## Background
A supplier of machine components sells online to small machine builders, whose machines clamp, press and feed parts. They need a compact double-acting air cylinder with a rod out of each end: one rod drives the load, the other works a flag, a stop or a second tool. Units are posted singly and fitted straight from the box. One that leaks or sticks on its first stroke comes back.

## Goals
- 50 mm bore, 25 mm stroke, stroke tolerance +1/0 mm.
- 824 N in both directions at 0.5 MPa.
- Move 3.7 kg, the cylinder's own moving parts included, at 50 to 500 mm/s and stop it at both ends without outside stops. The cylinder may lie level with this mass at the tip of the extended rod.
- Work from 0.05 to 1.0 MPa; no leak at 1.5 MPa proof pressure.
- Run on filtered air with no added oil, at -10 to 60 °C.
- Let magnetic-field switches, sold separately, read the position from any of the four sides.
- Have a place for the type marking that fitted switches don't cover.

## Constraints
- 6,000 a year.
- Body at most 85 mm long and 80 x 75 mm in section; 130 mm over both rods; 900 g.
- Either end mounts flat on a plate with four M6 socket screws on a 50 mm square. Only the rod may pass the end face.
- Each rod end takes an M10 x 1.5 screw, 15 mm deep. The ports take R 1/4 fittings to ISO 7-1.
- Switches are 4 mm round, or fit a T-slot 6.2 mm wide inside with a 4.3 mm mouth.
- The host machine keeps the load from turning and supplies the valves.
- The maker is a precision metalworking shop. It has parallel taps only, and assembles by hand with bench tools.

## Design

## What the air and the load ask

A rod through both ends takes the same area from each side of the piston, so the force is equal both ways. A 20 mm rod leaves π/4 x (50² - 20²) = 1,649 mm², which gives 824 N at 0.5 MPa. A 22 mm rod would leave 1,583 mm² and 792 N, which misses the target. A thinner rod leaves less metal round the M10 thread. I take 20 mm, with 17 mm spanner flats that leave 3.5 mm of wall outside the thread.

The structure must carry 1,649 N at 1.0 MPa and 1,649 x 1.5 = 2,474 N at proof. The stops take 0.5 x 3.7 x 0.5² = 0.46 J. Lifting 3.7 kg takes 36 N and seal friction perhaps 46 N, so most of the 824 N is left for the work.

## Holding the ends without bolts

The mounting screws already occupy the corners. Separate end covers would need their own screws between them, four more at each end, with tapped holes. If the covers relied on the mounting screws, the unit would come apart in the box.

Instead each end is closed by a collar inside the bore, held by a 52 x 2 snap ring in a 55 mm groove. At proof the ring bears on about 227 mm² of groove wall, which is 11 MPa. The 3.3 mm of body outside the groove sees 2,474 / (π x 55 x 3.3) = 4.3 MPa in shear. Both are low for 6063-T6, which yields at about 170 MPa.

The groove is 2.2 mm wide, so under pressure each ring moves out 0.2 mm and the stroke becomes 25.4 mm. The collar's hub sits 0.5 mm below the end face, and still 0.3 mm after that movement, so the body mounts flat as drawn. At the limits of ring and groove each ring moves 0.4 mm: the stroke is 25.8 mm and the hub 0.1 mm down. The other tolerances must be set to fit what is left.

## Length, from the inside out

Each collar ends 14.5 mm inside the body. The piston is 21.5 mm long, enough for a seal groove and a magnet groove with lands between. With the stroke, 2 x 14.5 + 21.5 + 25 = 75.5 mm.

The piston lands metal to metal on the collars, on a ring from 33 to 37 mm across. A groove 3 mm wide and 0.8 mm deep runs across each face of the piston, so that air reaches inside the ring even when the piston has landed. That leaves 208 mm² of contact, or 7.9 MPa at 1.0 MPa supply. Rubber bumpers would soften the landing but let the end position shift with pressure. I keep the hard stop, with its noise and its limit on moving mass. The landing's peak force on snap ring and stud must still be worked out.

## Guiding the rod

One choice is a single bearing and a wear ring on the piston. That puts side load on the honed bore and needs a third groove. With a rod out of each end, two bearings are available anyway, so each collar carries an oil-soaked sintered bronze bushing, 20 x 32 x 5.5 mm. Their centres are 52.4 mm apart.

With the rod out 33 mm and 3.7 kg at its tip, the near bushing carries 36.3 x (52.4 + 44.55) / 52.4 = 67 N. Over 4.9 mm of bearing length that is 0.69 MPa, or 0.34 MPa m/s at full speed, against the 1.8 that the bronze bears. The piston, 49.7 mm across, keeps 0.15 mm from the bore all round.

The bushings sit on the pressure side of the rod seals, where grease stays in and dirt stays out.

## Two rods and one piston

A one-piece rod, 20 mm on both sides, gets a shoulder for the piston only if it is turned from thicker bar, and the piston must still be held against it. Retaining rings would leave play that hammers at each reversal.

I split the rod. Rod A has a 14 mm spigot through the piston's web and an M12 x 1.25 stud that screws into rod B. Tightened to 30 N m, the joint clamps the web with about 30 / (0.2 x 0.012) = 12,500 N, well above the 1,649 N of working load. The stud's 10.2 mm neck then sees 12,500 / 81.7 = 153 MPa, about 200 with the twist of tightening, and C45 yields at 305. Anaerobic compound locks the thread and seals the path through the web. The flats at the two ends stop at whatever angle the thread tightens to.

## Ports in a thin wall

Between the bore and a flat side of the 64 mm body there are only 7 mm. An R 1/4 fitting needs 6.7 mm of full thread and 11 mm of room, so a boss 7 mm high runs along one side.

The shop has no taper taps, so the ports are cut parallel, as Rp 1/4. The thread runs 8 mm deep into a 13.5 mm undercut that takes the tap's lead, with room for 12 mm of fitting. The user seals the taper fitting with sealant. The wall between the undercut and the collar's seat is only about 1.0 mm, the thinnest that holds air pressure. A whole floor so thin would see 0.75 x 1.5 x 6.75² / 1.0² = 51 MPa at proof.

A 3 mm hole leads from each port into the bore. Collar and piston both stand back 1 mm at the rim, so the hole opens into a 2 mm gap even when the piston has landed. The piston seal never crosses it in use. At 500 mm/s the air in the hole moves at 1,649 x 500 / 7.07 = 117 m/s, which is fast but below the speed of sound.

## One section for switches and screws

At 6,000 a year the body uses 453 m of section, so it is extruded in 6063-T6. Milling three T-slots, two round grooves and a boss in every piece would take far more machine time. T-slots run along three sides, and two round grooves flank the port boss on the fourth. The corners take the M6 screws, whose heads sink into counterbores 8 mm deep at both ends. Beside the rails the wall to the bore is about 4.2 mm: 1.5 x 25 / 4.2 = 9 MPa at proof.

The section is sawn, faced, drilled and tapped, then bored and honed to 50.05 mm. Hard anodising brings it to 50 H9 and gives the seal a hard surface.

The collars are die cast in A380 with the outer face left as cast, then turned in one holding so that bushing, seal and outside diameter run true. Turning opens pores, so they are impregnated with resin, then chromated and painted. The piston is turned from 6061-T6 bar, grooved with a light milling cut across each face, deburred and chromated. The rods are turned from C45, ground, hard chromed and polished.

Bushings, snap rings, nitrile seals and the split ferrite magnet ring are bought. The marking goes on a die-cut PET label over a corner rib, clear of every switch slot.

## Putting it together

Each collar takes its greased rod seal, then the bushing pressed to a shoulder, then the O-ring. The magnet and seal go onto the piston, and the rods are screwed together through it. The piston enters the body, a collar slides over each rod, and the snap rings close the ends.

The seats are 52 mm wide, while the piston seal and O-rings stand 50.8 mm across in their grooves, so they pass the ring grooves untouched. A 30° cone then eases them into the bore. The feed holes must be deburred, because the piston seal passes one on its way in. Grease goes in for life. The label goes on after the tests.

For service the snap rings come out with pliers. The rod seal sits behind the bushing, so a collar is changed with both. The cylinder itself has no wiring. Two hoses meet the ports on one side, and switch leads leave along the slots.

## Check against the brief

- Bore and stroke: 50 mm, met; 25.4 mm under pressure, with the +1/0 mm open until the tolerances are set.
- Force: met as the force of the air on the piston, 824 N both ways at 0.5 MPa. Seal friction takes perhaps 46 N of it.
- 3.7 kg level on the extended rod: met for the bushings, at 0.34 of 1.8 MPa m/s.
- Speed range, and stopping 0.46 J at both ends: to be tested. There is no cushion.
- Work at 0.05 MPa: to be tested. The full area gives 82 N against about 46 N of friction. From a landed start, the area outside the 37 mm pad alone would give only 44 N until air crept under it. The groove across each landing ring lets the air in, at the cost of a light milling cut a side, and the air starts the piston with (1,649 - 208) x 0.05 = 72 N. Lifting 3.7 kg against that friction takes 36 + 46 = 82 N, or about 0.06 MPa; the buyer must be asked if that will do.
- Work at 1.0 MPa: met for strength, 51 of 170 MPa at most in the body at proof. No leak at 1.5 MPa: to be tested on every unit.
- Unoiled air, -10 to 60 °C: to be tested; grease and oil-soaked bushings are provided.
- Switches: slots on all four sides, 6.2 mm T with a 4.3 mm mouth or 4.2 mm round, met; switching through the wall, to be tested.
- Marking: place met, 3 mm clear of the slots; the label is still blank.
- Size: met, 75.5 of 85 mm long, 71 x 64 of 80 x 75 mm in section, 116.5 of 130 mm over the rods.
- Mass: met by estimate, about 780 of 900 g.
- Flat mounting at either end: met as drawn, hub tolerance open. M6 on a 50 mm square, M10 15 mm deep, R 1/4 with 8 mm of thread for 6.7 and 12 of room for 11: met.
- Parallel taps and hand assembly: met, with parallel threads only and about 2 kN for the press fit. Volume: the processes suit it, but time and cost per unit must be worked out.

The rod spins freely, and nothing holds it without air: a hanging load drops when the cylinder is vented. The host must guard against that with a lock that grips when the air goes. The supplier's sales page must tell buyers so before they order, and a printed slip in each box must tell whoever fits the unit; neither is there yet. The model shows no such lock, and the buyer must still be asked who supplies it.

design.py (build123d, millimetres) builds the pieces and their assembly, and ends with product, the parts list, where each made piece names the folder of its shop programs. Its other words: bodies: what moves as one, the first standing still; joins: how the copies of a body hold; joints: a tree, each at 0 in the pose drawn; flexible: thin and springy; stops: copies that meet at the end of a range; order: each copy with the way it comes from, and how far; show: about six seconds of the product at work; stands: false if it is held, hung or bolted down; mounted: what a wall, door or bench holds; part_of: the larger machine; in_place: wound, tied or threaded where it sits; yearly: how many are made in a year; spec: the ratings, loads, sizes and flows of such a product; drives: what moves each axis; tools: tool points with their payload.

FILE: design.py
"""Compact double-acting air cylinder with a through rod: 50 bore, 25 stroke, magnet on the piston."""

import math

from build123d import *


# Ratings
BORE = 50
STROKE = 25
ROD_D = 20
WORKING_MPA = 0.5
HIGHEST_MPA = 1.0
PROOF_MPA = 1.5
AREA = math.pi / 4 * (BORE**2 - ROD_D**2)  # the same on both sides of the piston
RATED_N = int(AREA * WORKING_MPA)
PEAK_N = int(AREA * HIGHEST_MPA)

# Body: the extruded section
SQUARE = 64
OVER_CORNERS = 86
BODY_L = 50.5 + STROKE
SECTION_R = 0.4  # all corners of the section
RECESS_DEPTH = 3
RECESS_FLOOR = 34
RECESS_MOUTH = 40.5
RAIL_W = 8  # T-slot for rail-mounted switches, on three sides
RAIL_LIP = 1
SLOT_W = 6.2
SLOT_MOUTH = 4.3
SLOT_DEPTH = 2.6
BOSS_H = 7
BOSS_ROOT = 20.5
BOSS_TOP = 19
SWITCH_D = 4.2  # round grooves for 4 mm switches
SWITCH_MOUTH = 3.1
SWITCH_DEPTH = 3
SWITCH_PITCH = 26

# Body: machined features; depths count from each end face
BOLT_PITCH = 50  # four M6 socket screws, ISO 4762
BOLT_HOLE = 6.6
COUNTERBORE_D = 11
COUNTERBORE_DEPTH = 8
COUNTERBORE_EDGE = 0.2
BORE_CUT = BORE + 0.05  # honed to Ra 0.2; 50 H9 and Ra 0.4 once it is hard anodised
MOUTH_D = 53.6  # over its lead-in
SEAT_D = 52  # takes the snap ring and the collar's flange
RING_GROOVE_D = 55  # groove for a 52 x 2 snap ring, JIS B 2804
RING_GROOVE_W = 2.2  # under pressure each ring moves out to the far wall, and the stroke is 25.4
RING_DEPTH = 5.5  # the groove's inner wall, level with the collar's outer face
STEP_DEPTH = 7.2  # here a cone begins, which eases the seals into the bore and stops the collar
LEAD_IN = 30  # degrees, wherever a seal is pushed in or on
LEAD_IN_SLOPE = 2 * math.tan(math.radians(LEAD_IN))  # on the diameter
MOUTH_L = (MOUTH_D - SEAT_D) / LEAD_IN_SLOPE
CONE_END = STEP_DEPTH + (SEAT_D - BORE_CUT) / LEAD_IN_SLOPE
TAP_LEAD = 2.5  # a bottoming tap's tip runs so far ahead of the full thread

# Ports: inside threads with a free run-out to ISO 7-1, which asks for 6.7 of full thread and room for 11.0 of an R 1/4 fitting
PORT_FROM_END = 14
PORT_D = 13.157  # Rc 1/4, tapped parallel as Rp 1/4 into an undercut
PORT_PITCH = 1.337  # 19 threads an inch
PORT_THREAD_L = 8  # full thread, right through to the undercut
PORT_UNDERCUT_D = 13.5  # takes the tap's lead and the fitting's nose
PORT_ROOM = 12  # a fitting screws in freely so far, to the undercut's floor
PORT_DRILL = 11.5
PORT_DEPTH = 12.5  # leaves a floor of 1.5 over the bore
PORT_CSK = 14
FEED_D = 3

# Collar: z = 0 is the face that bears on the snap ring, +z is toward the piston
COLLAR_L = 9
COLLAR_PLAY = 0.05  # its lands centre it in the bore
LAND_D = BORE - COLLAR_PLAY
FLANGE_D = 51.7  # clear of the seat
FLANGE_T = 1.7  # 0.26 short of the cone, so that the snap ring always enters its groove
TAPER_END = FLANGE_T + (FLANGE_D - LAND_D) / LEAD_IN_SLOPE
HUB_D = 34
HUB_H = 5
HUB_DRAFT = 3
HUB_R = 1.2
HUB_BORE = 23.5
HUB_LIP = 2  # retains the rod seal
DISH_D = 42.3
DISH_DEPTH = 0.5
RELIEF = 1  # collar and piston stand back at their rims, to let the air in
PAD_D = 40  # the piston lands here
GASKET_AT = 3.6
GASKET_GROOVE_D = 47.2  # stretches the O-ring by 2% and squeezes it by 22%
GASKET_GROOVE_W = 2.4
SEAL_MOUTH_D = 29  # a lead-in from here eases the rod seal's outer lip into its pocket
CAST_R = 0.8  # inside corners of the casting
EDGE = 0.3  # broken edges
CHAMFER = 0.5  # lead-ins
COLLAR_DEPTH = RING_DEPTH + COLLAR_L
FEED_FROM_END = COLLAR_DEPTH  # each feed hole opens between collar and piston

# Bushing: porous bronze, soaked in oil; 3.7 kg on the extended rod asks 0.34 MPa m/s of the 1.8 that it bears
BUSH_OD = 32  # the seat is H7; its floor, a ring 1.2 wide under the bushing, stops the press
BUSH_BORE = ROD_D  # H7 once it is pressed in on a mandrel
BUSH_L = 5.5
BUSH_PRESS = 0.05  # sold s7
BUSH_SEAT_L = 5.7  # the piston lands on the collar, never on the bushing

# Piston: z = 0 is the face toward rod A
PISTON_D = 49.7
PISTON_L = BODY_L - 2 * COLLAR_DEPTH - STROKE
PISTON_PAD_D = 37
AIR_GROOVE_W = 3  # across each face, to let air under the pad when the piston has landed
AIR_GROOVE_DEPTH = 0.8
RECESS_A = 11
RECESS_B = 2
MAGNET_AT = 4.5
MAGNET_GROOVE_D = 38
MAGNET_GROOVE_W = 5.2
SEAL_AT = 13
SEAL_GROOVE_D = 40
SEAL_GROOVE_W = 4

# Rods: z = 0 is the outer end
ROD_OUT = 8  # beyond the body, when drawn in
ROD_CHROME = 0.02
ROD_GROUND_D = ROD_D - 0.04 - 2 * ROD_CHROME  # 20 f8 and Ra 0.2 once it is plated and polished
ROD_END_D = 18
ROD_TAPER_L = (ROD_GROUND_D - ROD_END_D) / LEAD_IN_SLOPE
FLATS = 17  # for a 17 mm spanner
FLAT_L = 7.3  # under pressure the run-out stops 0.8 short of the wiping edge, 0.4 at the limits of rings and grooves
END_THREAD = 10  # M10 x 1.5, ISO 261, for the load
END_PITCH = 1.5
END_THREAD_L = 15 + TAP_LEAD
END_DRILL_L = 20
END_CSK = 10.6
DRILL_POINT = 140
ROD_A_L = ROD_OUT + COLLAR_DEPTH + STROKE + RECESS_A
ROD_B_L = ROD_OUT + COLLAR_DEPTH + STROKE + RECESS_B

# The joint between the rods: 30 N m clamps the piston with about 12 kN
SPIGOT_D = 14
SPIGOT_PLAY = 0.04
SPIGOT_L = PISTON_L - RECESS_A - RECESS_B + 3  # through the piston's web and into rod B
SOCKET_L = 4
JOINT_THREAD = 12  # M12 x 1.25
JOINT_PITCH = 1.25
JOINT_DRILL = 10.8
NECK_D = 10.2
NECK_L = 2.5
STUD_L = 13.5
STUD_CHAMFER = 1
JOINT_THREAD_L = 21
JOINT_DRILL_L = 23
ROD_A_TIP = ROD_A_L + SPIGOT_L + NECK_L + STUD_L

# Snap ring
RING_T = 2
RING_BACK = 5.1  # width opposite the gap
RING_OFFSET = 1.25  # it thins toward the lugs
LUG_R = 3.2
LUG_BLEND = 5  # from each lug into the band
LUG_CIRCLE = 49  # through the plier holes
LUG_SPREAD = 48  # degrees between the plier holes
RING_GAP = 36  # degrees between the ends
PLIER_HOLE = 2.5

# Seals and magnet
ROD_SEAL_OD = 28
ROD_SEAL_H = 6
NOSE_H = 1.8  # the rod seal's nose fills the hub's bore and shields the wiping edge
NOSE_BORE = 20.6
WIPER_H = 0.5  # the wiping edge, ahead of the heel
LIP_AT = 4.8  # the sealing lips, behind the heel
LIP_PRESS = 0.3  # each lip is moulded so far past the face that it seals on
GASKET_CORD = 1.8
PISTON_SEAL_W = 3.2
PISTON_SEAL_H = 5.4  # free; the bore squeezes it by 7%, and the greased seals break away at about 0.03 MPa
MAGNET_OD = 49
MAGNET_W = 5
MAGNET_SPLIT = 0.5

# Label
LABEL_L = 26
LABEL_T = 0.1
LABEL_R = 1.5
LABEL_TOP = 23.2  # its edge on the top, from the middle
LABEL_SIDE = 18.5  # its edge on the port side, from the middle

# As assembled
NEAR_RING_TURN = 55  # where each snap ring's gap points
FAR_RING_TURN = -87
ROD_B_TURN = 20  # where its flats come to rest when the joint is tight

HALF = SQUARE / 2
BOSS_FACE = HALF + BOSS_H
PORTS = (PORT_FROM_END, BODY_L - PORT_FROM_END)
FEEDS = (FEED_FROM_END, BODY_L - FEED_FROM_END)
PISTON_AT = COLLAR_DEPTH + STROKE
ON_BASE = (Align.CENTER, Align.CENTER, Align.MIN)


def half_section(*corners):
    """A face to revolve about z, from (diameter, z) corners."""
    with BuildSketch(Plane.XZ, mode=Mode.PRIVATE) as section:
        with BuildLine():
            Polyline(*[(d / 2, z) for d, z in corners], close=True)
        make_face()
    return section.sketch


def tapped_hole(mouth, thread, thread_l, drill, drill_l):
    """The half section of a countersunk, blind tapped hole that runs from z = 0 along +z."""
    cone = drill / 2 / math.tan(math.radians(DRILL_POINT / 2))
    return half_section((0, 0), (mouth, 0), (thread, (mouth - thread) / 2), (thread, thread_l), (drill, thread_l), (drill, drill_l), (0, drill_l + cone))


def body_section():
    """The outside of the extrusion; the port boss points to -x."""
    floor = HALF - RECESS_DEPTH
    with BuildSketch(mode=Mode.PRIVATE) as section:
        Rectangle(SQUARE, SQUARE)
        Circle(OVER_CORNERS / 2, mode=Mode.INTERSECT)
        with PolarLocations(0, 3, start_angle=-90, angular_range=270):
            Polygon((floor, -RECESS_FLOOR / 2), (HALF, -RECESS_MOUTH / 2), (HALF, RECESS_MOUTH / 2), (floor, RECESS_FLOOR / 2), align=None, mode=Mode.SUBTRACT)
        with PolarLocations(HALF, 3, start_angle=-90, angular_range=270):
            Rectangle(RECESS_DEPTH, RAIL_W, align=(Align.MAX, Align.CENTER))
            Rectangle(RAIL_LIP, SLOT_MOUTH, align=(Align.MAX, Align.CENTER), mode=Mode.SUBTRACT)
            with Locations((-RAIL_LIP, 0)):
                Rectangle(SLOT_DEPTH - RAIL_LIP, SLOT_W, align=(Align.MAX, Align.CENTER), mode=Mode.SUBTRACT)
        Polygon((-HALF, -BOSS_ROOT / 2), (-HALF, BOSS_ROOT / 2), (-BOSS_FACE, BOSS_TOP / 2), (-BOSS_FACE, -BOSS_TOP / 2), align=None)
        with Locations((SWITCH_DEPTH - HALF, 0)), GridLocations(0, SWITCH_PITCH, 1, 2):
            Circle(SWITCH_D / 2, mode=Mode.SUBTRACT)
            Rectangle(SWITCH_DEPTH, SWITCH_MOUTH, align=(Align.MAX, Align.CENTER), mode=Mode.SUBTRACT)
        fillet(section.vertices(), SECTION_R)
    return section.sketch


def make_body():
    ends = (Plane.XY, Plane(origin=(0, 0, BODY_L), x_dir=(1, 0, 0), z_dir=(0, 0, -1)))
    groove = RING_DEPTH - RING_GROOVE_W
    mouth = half_section(
        (0, 0), (MOUTH_D, 0), (SEAT_D, MOUTH_L), (SEAT_D, groove), (RING_GROOVE_D, groove),
        (RING_GROOVE_D, RING_DEPTH), (SEAT_D, RING_DEPTH), (SEAT_D, STEP_DEPTH), (BORE_CUT, CONE_END), (0, CONE_END))
    collar_seat = revolve(mouth, Axis.Z)
    port = revolve(half_section(
        (0, 0), (PORT_CSK, 0), (PORT_D, (PORT_CSK - PORT_D) / 2), (PORT_D, PORT_THREAD_L), (PORT_UNDERCUT_D, PORT_THREAD_L),
        (PORT_UNDERCUT_D, PORT_ROOM), (PORT_DRILL, PORT_ROOM), (PORT_DRILL, PORT_DEPTH), (0, PORT_DEPTH)), Axis.Z)
    counterbore = revolve(half_section(
        (0, 0), (COUNTERBORE_D + 2 * COUNTERBORE_EDGE, 0), (COUNTERBORE_D, COUNTERBORE_EDGE), (COUNTERBORE_D, COUNTERBORE_DEPTH),
        (BOLT_HOLE + 2 * EDGE, COUNTERBORE_DEPTH), (BOLT_HOLE, COUNTERBORE_DEPTH + EDGE), (0, COUNTERBORE_DEPTH + EDGE)), Axis.Z)
    with BuildPart() as body:
        extrude(body_section(), amount=BODY_L)
        Cylinder(BORE_CUT / 2, BODY_L, align=ON_BASE, mode=Mode.SUBTRACT)
        with GridLocations(BOLT_PITCH, BOLT_PITCH, 2, 2):
            Cylinder(BOLT_HOLE / 2, BODY_L, align=ON_BASE, mode=Mode.SUBTRACT)
        with Locations(*ends):
            add(collar_seat, mode=Mode.SUBTRACT)
            with GridLocations(BOLT_PITCH, BOLT_PITCH, 2, 2):
                add(counterbore, mode=Mode.SUBTRACT)
        with Locations(*[Location((-BOSS_FACE, 0, z), (0, 90, 0)) for z in PORTS]):
            add(port, mode=Mode.SUBTRACT)
        with Locations(*[Location((-BOSS_FACE, 0, z), (0, 90, 0)) for z in FEEDS]):
            Cylinder(FEED_D / 2, BOSS_FACE, align=ON_BASE, mode=Mode.SUBTRACT)
    return body.part


def collar_outer_face():
    """(diameter, z) corners of the collar's cast outer face: hub, dish and the land for the snap ring."""
    hub_top = HUB_D - 2 * (HUB_H + DISH_DEPTH) * math.tan(math.radians(HUB_DRAFT))
    return [(hub_top, -HUB_H), (HUB_D, DISH_DEPTH), (DISH_D - DISH_DEPTH, DISH_DEPTH), (DISH_D, 0)]


def hub_edges(part):
    """The hub's rim and its root, which are rounded."""
    circles = part.edges().filter_by(GeomType.CIRCLE)
    return [[e for e in circles if abs(e.radius - d / 2) + abs(e.arc_center.Z - z) < 0.01] for d, z in collar_outer_face()[:2]]


def collar_bore():
    """(diameter, z) corners of the collar's bore: the bushing's seat and shoulder, the rod seal's lead-in and pocket, and the hub's lip."""
    seat, heel = COLLAR_L - BUSH_SEAT_L, HUB_LIP - HUB_H
    lead_in = (SEAL_MOUTH_D - ROD_SEAL_OD) / LEAD_IN_SLOPE
    return [(BUSH_OD + 2 * CHAMFER, COLLAR_L), (BUSH_OD, COLLAR_L - CHAMFER), (BUSH_OD, seat),
            (SEAL_MOUTH_D, seat), (ROD_SEAL_OD, seat - lead_in), (ROD_SEAL_OD, heel), (HUB_BORE, heel)]


def make_collar():
    rim = COLLAR_L - RELIEF
    outline = half_section(
        (HUB_BORE, -HUB_H), *collar_outer_face(), (FLANGE_D, 0), (FLANGE_D, FLANGE_T), (LAND_D, TAPER_END),
        (LAND_D, GASKET_AT), (GASKET_GROOVE_D, GASKET_AT), (GASKET_GROOVE_D, GASKET_AT + GASKET_GROOVE_W), (LAND_D, GASKET_AT + GASKET_GROOVE_W),
        (LAND_D, rim - CHAMFER), (LAND_D - 2 * CHAMFER, rim), (PAD_D + 2 * RELIEF, rim), (PAD_D, COLLAR_L), *collar_bore())
    with BuildPart() as collar:
        revolve(outline, Axis.Z)
        for edges, radius in zip(hub_edges(collar), (HUB_R, CAST_R)):
            fillet(edges, radius)
    return collar.part


def make_bushing():
    with BuildPart() as bushing:
        with BuildSketch():
            Circle((BUSH_OD + BUSH_PRESS) / 2)
            Circle(BUSH_BORE / 2, mode=Mode.SUBTRACT)
        extrude(amount=BUSH_L)
        chamfer(bushing.edges().filter_by(GeomType.CIRCLE), EDGE)
    return bushing.part


def piston_face(recess):
    """(diameter, depth) corners of one end of the piston, from the web's bore out to the rim."""
    return [(SPIGOT_D, recess + CHAMFER), (SPIGOT_D + 2 * CHAMFER, recess), (ROD_D, recess), (ROD_D, CHAMFER), (ROD_D + 2 * CHAMFER, 0),
            (PISTON_PAD_D, 0), (PISTON_PAD_D + 2 * RELIEF, RELIEF), (PISTON_D - 2 * CHAMFER, RELIEF), (PISTON_D, RELIEF + CHAMFER)]


def make_piston():
    outline = half_section(*piston_face(RECESS_A), *[(d, PISTON_L - depth) for d, depth in reversed(piston_face(RECESS_B))])
    with BuildPart() as piston:
        revolve(outline, Axis.Z)
        for at, root, width in ((MAGNET_AT, MAGNET_GROOVE_D, MAGNET_GROOVE_W), (SEAL_AT, SEAL_GROOVE_D, SEAL_GROOVE_W)):
            revolve(half_section((root, at), (BORE, at), (BORE, at + width), (root, at + width)), Axis.Z, mode=Mode.SUBTRACT)
        with Locations((0, 0, 0), (0, 0, PISTON_L)):
            Box(PISTON_D, AIR_GROOVE_W, 2 * AIR_GROOVE_DEPTH, mode=Mode.SUBTRACT)
    return piston.part


def rod_blank(length):
    """What both rods share: the ground shank, and the outer end with its lead-in, flats and thread."""
    run_out = (ROD_D - FLATS) / 2
    with BuildPart(mode=Mode.PRIVATE) as rod:
        revolve(half_section((0, 0), (ROD_END_D, 0), (ROD_GROUND_D, ROD_TAPER_L), (ROD_GROUND_D, length - EDGE), (ROD_GROUND_D - 2 * EDGE, length), (0, length)), Axis.Z)
        revolve(tapped_hole(END_CSK, END_THREAD, END_THREAD_L, END_THREAD - END_PITCH, END_DRILL_L), Axis.Z, mode=Mode.SUBTRACT)
        with BuildSketch(Plane.YZ):
            Polygon((FLATS / 2, 0), (ROD_D / 2, 0), (ROD_D / 2, FLAT_L + run_out), (FLATS / 2, FLAT_L), align=None)
            mirror(about=Plane.YZ)
        extrude(amount=ROD_D / 2, both=True, mode=Mode.SUBTRACT)
    return rod.part


def make_rod_a():
    spigot, neck = SPIGOT_D - SPIGOT_PLAY, ROD_A_L + SPIGOT_L
    stud = half_section(
        (0, ROD_A_L), (spigot, ROD_A_L), (spigot, neck - CHAMFER), (spigot - 2 * CHAMFER, neck), (NECK_D, neck), (NECK_D, neck + NECK_L),
        (JOINT_THREAD, neck + NECK_L), (JOINT_THREAD, ROD_A_TIP - STUD_CHAMFER), (JOINT_THREAD - 2 * STUD_CHAMFER, ROD_A_TIP), (0, ROD_A_TIP))
    blank = rod_blank(ROD_A_L)
    with BuildPart() as rod:
        add(blank)
        revolve(stud, Axis.Z)
    return rod.part


def make_rod_b():
    socket = revolve(half_section((0, 0), (SPIGOT_D + 2 * CHAMFER, 0), (SPIGOT_D, CHAMFER), (SPIGOT_D, SOCKET_L), (0, SOCKET_L)), Axis.Z)
    thread = revolve(tapped_hole(SPIGOT_D, JOINT_THREAD, JOINT_THREAD_L, JOINT_DRILL, JOINT_DRILL_L), Axis.Z)
    blank = rod_blank(ROD_B_L)
    with BuildPart() as rod:
        add(blank)
        with Locations(Location((0, 0, ROD_B_L), (180, 0, 0))):
            add([socket, thread], mode=Mode.SUBTRACT)
    return rod.part


def make_snap_ring():
    """Drawn sprung into its groove, the gap toward +x."""
    outer = RING_GROOVE_D / 2
    opening = outer * math.tan(math.radians(RING_GAP / 2))
    with BuildPart() as ring:
        with BuildSketch() as outline:
            Circle(outer)
            with Locations((RING_OFFSET, 0)):
                Circle(outer + RING_OFFSET - RING_BACK, mode=Mode.SUBTRACT)
            Polygon((0, 0), (outer, -opening), (outer, opening), align=None, mode=Mode.SUBTRACT)
            with PolarLocations(LUG_CIRCLE / 2, 2, -LUG_SPREAD / 2, LUG_SPREAD, endpoint=True):
                Circle(LUG_R)
                Circle(PLIER_HOLE / 2, mode=Mode.SUBTRACT)
            Circle(outer, mode=Mode.INTERSECT)
            lug_roots = outline.face().outer_wire().vertices().filter_by(lambda v: v.X > 0).group_by(Axis.X)[0]
            fillet(lug_roots, LUG_BLEND)
        extrude(amount=RING_T)
    return ring.part


def make_rod_seal():
    """U-seal with a wiping lip: the heel is at z = 0, and the U opens toward +z and the pressure."""
    inner, outer, middle, press = ROD_D, ROD_SEAL_OD, (ROD_D + ROD_SEAL_OD) / 2, 2 * LIP_PRESS
    outline = half_section(
        (inner - EDGE, -WIPER_H), (NOSE_BORE, -WIPER_H), (NOSE_BORE, -NOSE_H), (inner + 2, -NOSE_H), (HUB_BORE - EDGE, -1.2), (HUB_BORE - EDGE, 0),
        (outer, 0), (outer, 3.2), (outer + press, LIP_AT), (outer - 0.6, ROD_SEAL_H),
        (middle + 1.4, ROD_SEAL_H), (middle + 0.4, 3.5), (middle - 0.4, 3.5), (middle - 1.4, ROD_SEAL_H),
        (inner + 0.6, ROD_SEAL_H), (inner - press, LIP_AT), (inner + 0.2, 3.2), (inner + 1.2, 2.2), (inner + 1.2, 1.2), (inner, 0.2))
    with BuildPart() as seal:
        revolve(outline, Axis.Z)
    return seal.part


def make_gasket():
    """Drawn stretched onto the root of its groove."""
    with BuildPart() as gasket:
        Torus((GASKET_GROOVE_D + GASKET_CORD) / 2, GASKET_CORD / 2)
    return gasket.part


def make_piston_seal():
    """An oval ring that seals both ways; z = 0 is its middle."""
    with BuildPart() as seal:
        with BuildSketch(Plane.XZ):
            with Locations(((SEAL_GROOVE_D + PISTON_SEAL_H) / 2, 0)):
                SlotOverall(PISTON_SEAL_H, PISTON_SEAL_W)
        revolve(axis=Axis.Z)
    return seal.part


def make_magnet():
    with BuildPart() as magnet:
        with BuildSketch():
            Circle(MAGNET_OD / 2)
            Circle(MAGNET_GROOVE_D / 2, mode=Mode.SUBTRACT)
            Rectangle(MAGNET_OD, MAGNET_SPLIT, align=(Align.MIN, Align.CENTER), mode=Mode.SUBTRACT)
        extrude(amount=MAGNET_W)
    return magnet.part


def make_label():
    """Wrapped over the corner rib beside the port boss; the origin is on the bore's axis."""
    with BuildPart() as label:
        with BuildSketch() as film:
            for grow, mode in ((LABEL_T, Mode.ADD), (0, Mode.SUBTRACT)):
                with BuildSketch(mode=mode) as rib:
                    Rectangle(SQUARE + 2 * grow, SQUARE + 2 * grow)
                    Circle(OVER_CORNERS / 2 + grow, mode=Mode.INTERSECT)
                    fillet(rib.vertices(), SECTION_R + grow)
            with Locations((-LABEL_TOP, -LABEL_SIDE)):
                Rectangle(HALF, HALF, align=(Align.MAX, Align.MAX), mode=Mode.INTERSECT)
        extrude(amount=LABEL_L / 2, both=True)
        fillet([e for e in label.edges() if abs(e.length - LABEL_T) < 0.001], LABEL_R)
    return label.part


if __name__ == "__main__":
    near = Location((0, 0, HALF), (-90, 0, 0))  # z runs from the near end face into the body
    far = near * Location((0, 0, BODY_L), (180, 0, 0))
    ends = (near, far)
    collars = [end * Pos(0, 0, RING_DEPTH) for end in ends]
    piston = near * Pos(0, 0, PISTON_AT)
    collar, bushing, rod_seal, gasket, snap_ring = make_collar(), make_bushing(), make_rod_seal(), make_gasket(), make_snap_ring()
    assembly = Compound(children=[
        near * make_body(),  # Body-1
        *[place * collar for place in collars],  # Collar
        *[place * Pos(0, 0, COLLAR_L - BUSH_SEAT_L) * bushing for place in collars],  # Bushing
        *[place * Pos(0, 0, HUB_LIP - HUB_H) * rod_seal for place in collars],  # Rod seal
        *[place * Pos(0, 0, GASKET_AT + GASKET_GROOVE_W / 2) * gasket for place in collars],  # Collar gasket
        near * Location((0, 0, RING_DEPTH - RING_T), (0, 0, NEAR_RING_TURN)) * snap_ring,  # Snap ring-1
        far * Location((0, 0, RING_DEPTH - RING_T), (0, 0, -FAR_RING_TURN)) * snap_ring,  # Snap ring-2
        near * Pos(0, 0, BODY_L / 2) * make_label(),  # Label-1
        piston * make_piston(),  # Piston-1
        piston * Pos(0, 0, MAGNET_AT + (MAGNET_GROOVE_W - MAGNET_W) / 2) * make_magnet(),  # Magnet ring-1
        piston * Pos(0, 0, SEAL_AT + SEAL_GROOVE_W / 2) * make_piston_seal(),  # Piston seal-1
        near * Pos(0, 0, -ROD_OUT) * make_rod_a(),  # Rod A-1
        far * Location((0, 0, -ROD_OUT - STROKE), (0, 0, -ROD_B_TURN)) * make_rod_b(),  # Rod B-1
    ])


def thread(male, d, pitch, start, end):
    return {"male": male, "d": d, "pitch": pitch, "from": start, "to": end}


LOAD_THREAD = thread(False, END_THREAD, END_PITCH, [0, 0, 0], [0, 0, END_THREAD_L])
NEAR, FAR = [0, -1, 0], [0, 1, 0]

product = {
    "name": "Compact air cylinder, double rod, 50 bore x 25 stroke",
    "yearly": 6000,
    "pieces": {
        "Body": {"folder": "body", "material": "aluminium 6063-T6", "finish": "anodised aluminium",
                 "threads": [thread(False, PORT_D, PORT_PITCH, [-BOSS_FACE, 0, z], [PORT_THREAD_L - BOSS_FACE, 0, z]) for z in PORTS]},
        "Collar": {"folder": "collar", "material": "aluminium A380", "finish": "#7e7e74 paint"},  # impregnated with resin, chromated and painted
        "Piston": {"folder": "piston", "material": "aluminium 6061-T6", "finish": "aluminium"},  # chromated
        "Rod A": {"folder": "rod_a", "material": "steel C45", "finish": "chrome",
                  "threads": [LOAD_THREAD, thread(True, JOINT_THREAD, JOINT_PITCH, [0, 0, ROD_A_TIP], [0, 0, ROD_A_TIP - STUD_L])]},
        "Rod B": {"folder": "rod_b", "material": "steel C45", "finish": "chrome",
                  "threads": [LOAD_THREAD, thread(False, JOINT_THREAD, JOINT_PITCH, [0, 0, ROD_B_L - SOCKET_L], [0, 0, ROD_B_L - JOINT_THREAD_L])]},
        "Label": {"folder": "label", "material": "PET", "finish": "#b9bab8 plastic", "flexible": True},  # cut flat and wrapped on cold
        "Bushing": {"bought": "sintered bronze bush 20 x 32 x 5.5, oil-soaked", "material": "sintered bronze SINT-A50, oil-soaked", "finish": "bronze", "grams": 17.8},
        "Snap ring": {"bought": "bore circlip JIS B 2804 52 x 2, groove 55 x 2.2", "material": "spring steel", "finish": "blackened spring steel", "grams": 9.5, "flexible": True},  # phosphated carbon tool steel
        "Rod seal": {"bought": "pneumatic rod seal with wiping lip 20 x 28 x 6, NBR, 10 bar", "material": "rubber NBR", "finish": "black rubber", "grams": 2.1},
        "Collar gasket": {"bought": "ORING 46.2x1.8", "material": "rubber NBR", "finish": "black rubber"},
        "Piston seal": {"bought": "pneumatic piston seal 50 x 40 x 3.2, double acting, NBR, 10 bar", "material": "rubber NBR", "finish": "black rubber", "grams": 2.6},
        "Magnet ring": {"bought": "split ring magnet 49 x 38 x 5, rubber-bonded ferrite, magnetised along", "material": "rubber-bonded ferrite", "finish": "#3a3230 plastic", "grams": 13.5},
    },
    "bodies": {"barrel": ["Body-1"], "rod": ["Piston-1", "Rod A-1", "Rod B-1", "Magnet ring-1", "Piston seal-1"]},
    "joins": [["Bushing-1", "Collar-1", "press"], ["Bushing-2", "Collar-2", "press"], ["Label-1", "Body-1", "glue"],
              ["Rod A-1", "Piston-1", "glue"], ["Rod A-1", "Rod B-1", "glue"]],  # anaerobic compound seals the spigot in the piston's web and locks the thread
    "joints": [{"name": "stroke", "type": "turn-slide", "on": "barrel", "moves": "rod", "at": [0, BODY_L / 2, HALF], "axis": NEAR,
                "range": {"slide": [0, STROKE]}}],  # the round rod is free to spin all round
    "stops": [{"joint": "stroke.slide", "at": 0, "between": ["Piston-1", "Collar-2"]},
              {"joint": "stroke.slide", "at": STROKE, "between": ["Piston-1", "Collar-1"]}],
    # Supply: filtered air, 0.05 to 1.0 MPa, from the host's five-port valve to the two ports; the unit has no electrics
    # The air needs no oil: the bushings hold their own, and 4 g of lithium grease goes in for life at assembly
    "drives": [{"joint": "stroke.slide", "by": ["Body-1", "Piston-1"], "rated": RATED_N, "peak": PEAK_N, "speed": 500, "brake": False}],
    "tools": [{"on": "Rod A-1", "at": [0, -ROD_OUT, HALF], "payload_kg": 3.7}],  # all the moving mass that the stops bear at full speed, 0.46 J, the rods' own included
    "stands": False, "mounted": ["Body-1"],  # in use, the host's four M6 screws hold it by either end face
    "part_of": "clamping, pressing or feeding machine",
    "order": [
        *[{"group": f"collar {n}", "steps": [
            {"put": [f"Collar-{n}"]},
            {"put": [f"Rod seal-{n}"], "from": inside, "travel": 20},  # greased, with its U and the hollow between its lips filled
            {"put": [f"Bushing-{n}"], "from": inside, "travel": 15},  # pressed to its shoulder with about 2 kN, then greased
            {"put": [f"Collar gasket-{n}"], "from": inside, "travel": 15}]} for n, inside in ((1, FAR), (2, NEAR))],  # thinly greased
        {"group": "piston and rods", "steps": [
            {"put": ["Piston-1"]},
            {"put": ["Magnet ring-1"], "in_place": "opened"},
            {"put": ["Piston seal-1"], "from": FAR, "travel": 15},  # stretched over the rim, its groove packed with grease
            {"put": ["Rod A-1"], "from": NEAR, "travel": 45},
            {"put": ["Rod B-1"], "from": FAR, "travel": 25}]},  # screwed tight with a spanner on each rod's flats
        {"put": ["Body-1"]},
        {"put": ["@piston and rods"], "from": FAR, "travel": 90},  # bore, rods, lead-ins and flats are greased first
        {"put": ["@collar 1"], "from": NEAR, "travel": 30},
        {"put": ["@collar 2"], "from": FAR, "travel": 55},
        {"put": ["Snap ring-1"], "from": NEAR, "travel": 20},  # squeezed with pliers
        {"put": ["Snap ring-2"], "from": FAR, "travel": 45},
        {"put": ["Label-1"], "from": [-1, 0, 1], "travel": 15},  # once it has passed the tests for leaks at 1.5 MPa and for smooth travel at 0.05
    ],
    "show": [{"move": {"stroke.slide": STROKE}, "seconds": 1}, {"move": {"stroke.slide": 0}, "seconds": 1},
             {"move": {"stroke.slide": STROKE}, "seconds": 1}, {"move": {"stroke.turn": 90}, "seconds": 1},
             {"move": {"stroke.turn": 0}, "seconds": 1}, {"move": {"stroke.slide": 0}, "seconds": 1}],
    "spec": {
        "size": [SQUARE + BOSS_H, BODY_L + 2 * ROD_OUT + STROKE, SQUARE],
        "grams": 780,
        "mates": [["Body-1", "G1/4"], ["Body-1", f"holes {BOLT_PITCH}"], ["Rod A-1", "M10"], ["Rod B-1", "M10"]],  # Rp 1/4 has the diameter and pitch of G 1/4, and takes R and G fittings
        "work": [{"drive": "stroke.slide", "by": "fluid", "out": "stroke.slide", "travel": STROKE, "newtons": round(0.7 * RATED_N), "rated": RATED_N}],  # a moving load takes 70% of the force
        "loads": [{"in": "Body-1", "bar": 10 * PROOF_MPA}, {"joint": "stroke.slide", "newtons": PEAK_N}],
        "flows": [{"of": "air", "bar": 10 * HIGHEST_MPA, "in": [1 - BOSS_FACE, port, HALF], "out": [PISTON_PAD_D / 2 + 4, feed, HALF], "bore": FEED_D}
                  for port, feed in zip(PORTS, FEEDS)],
    },
}
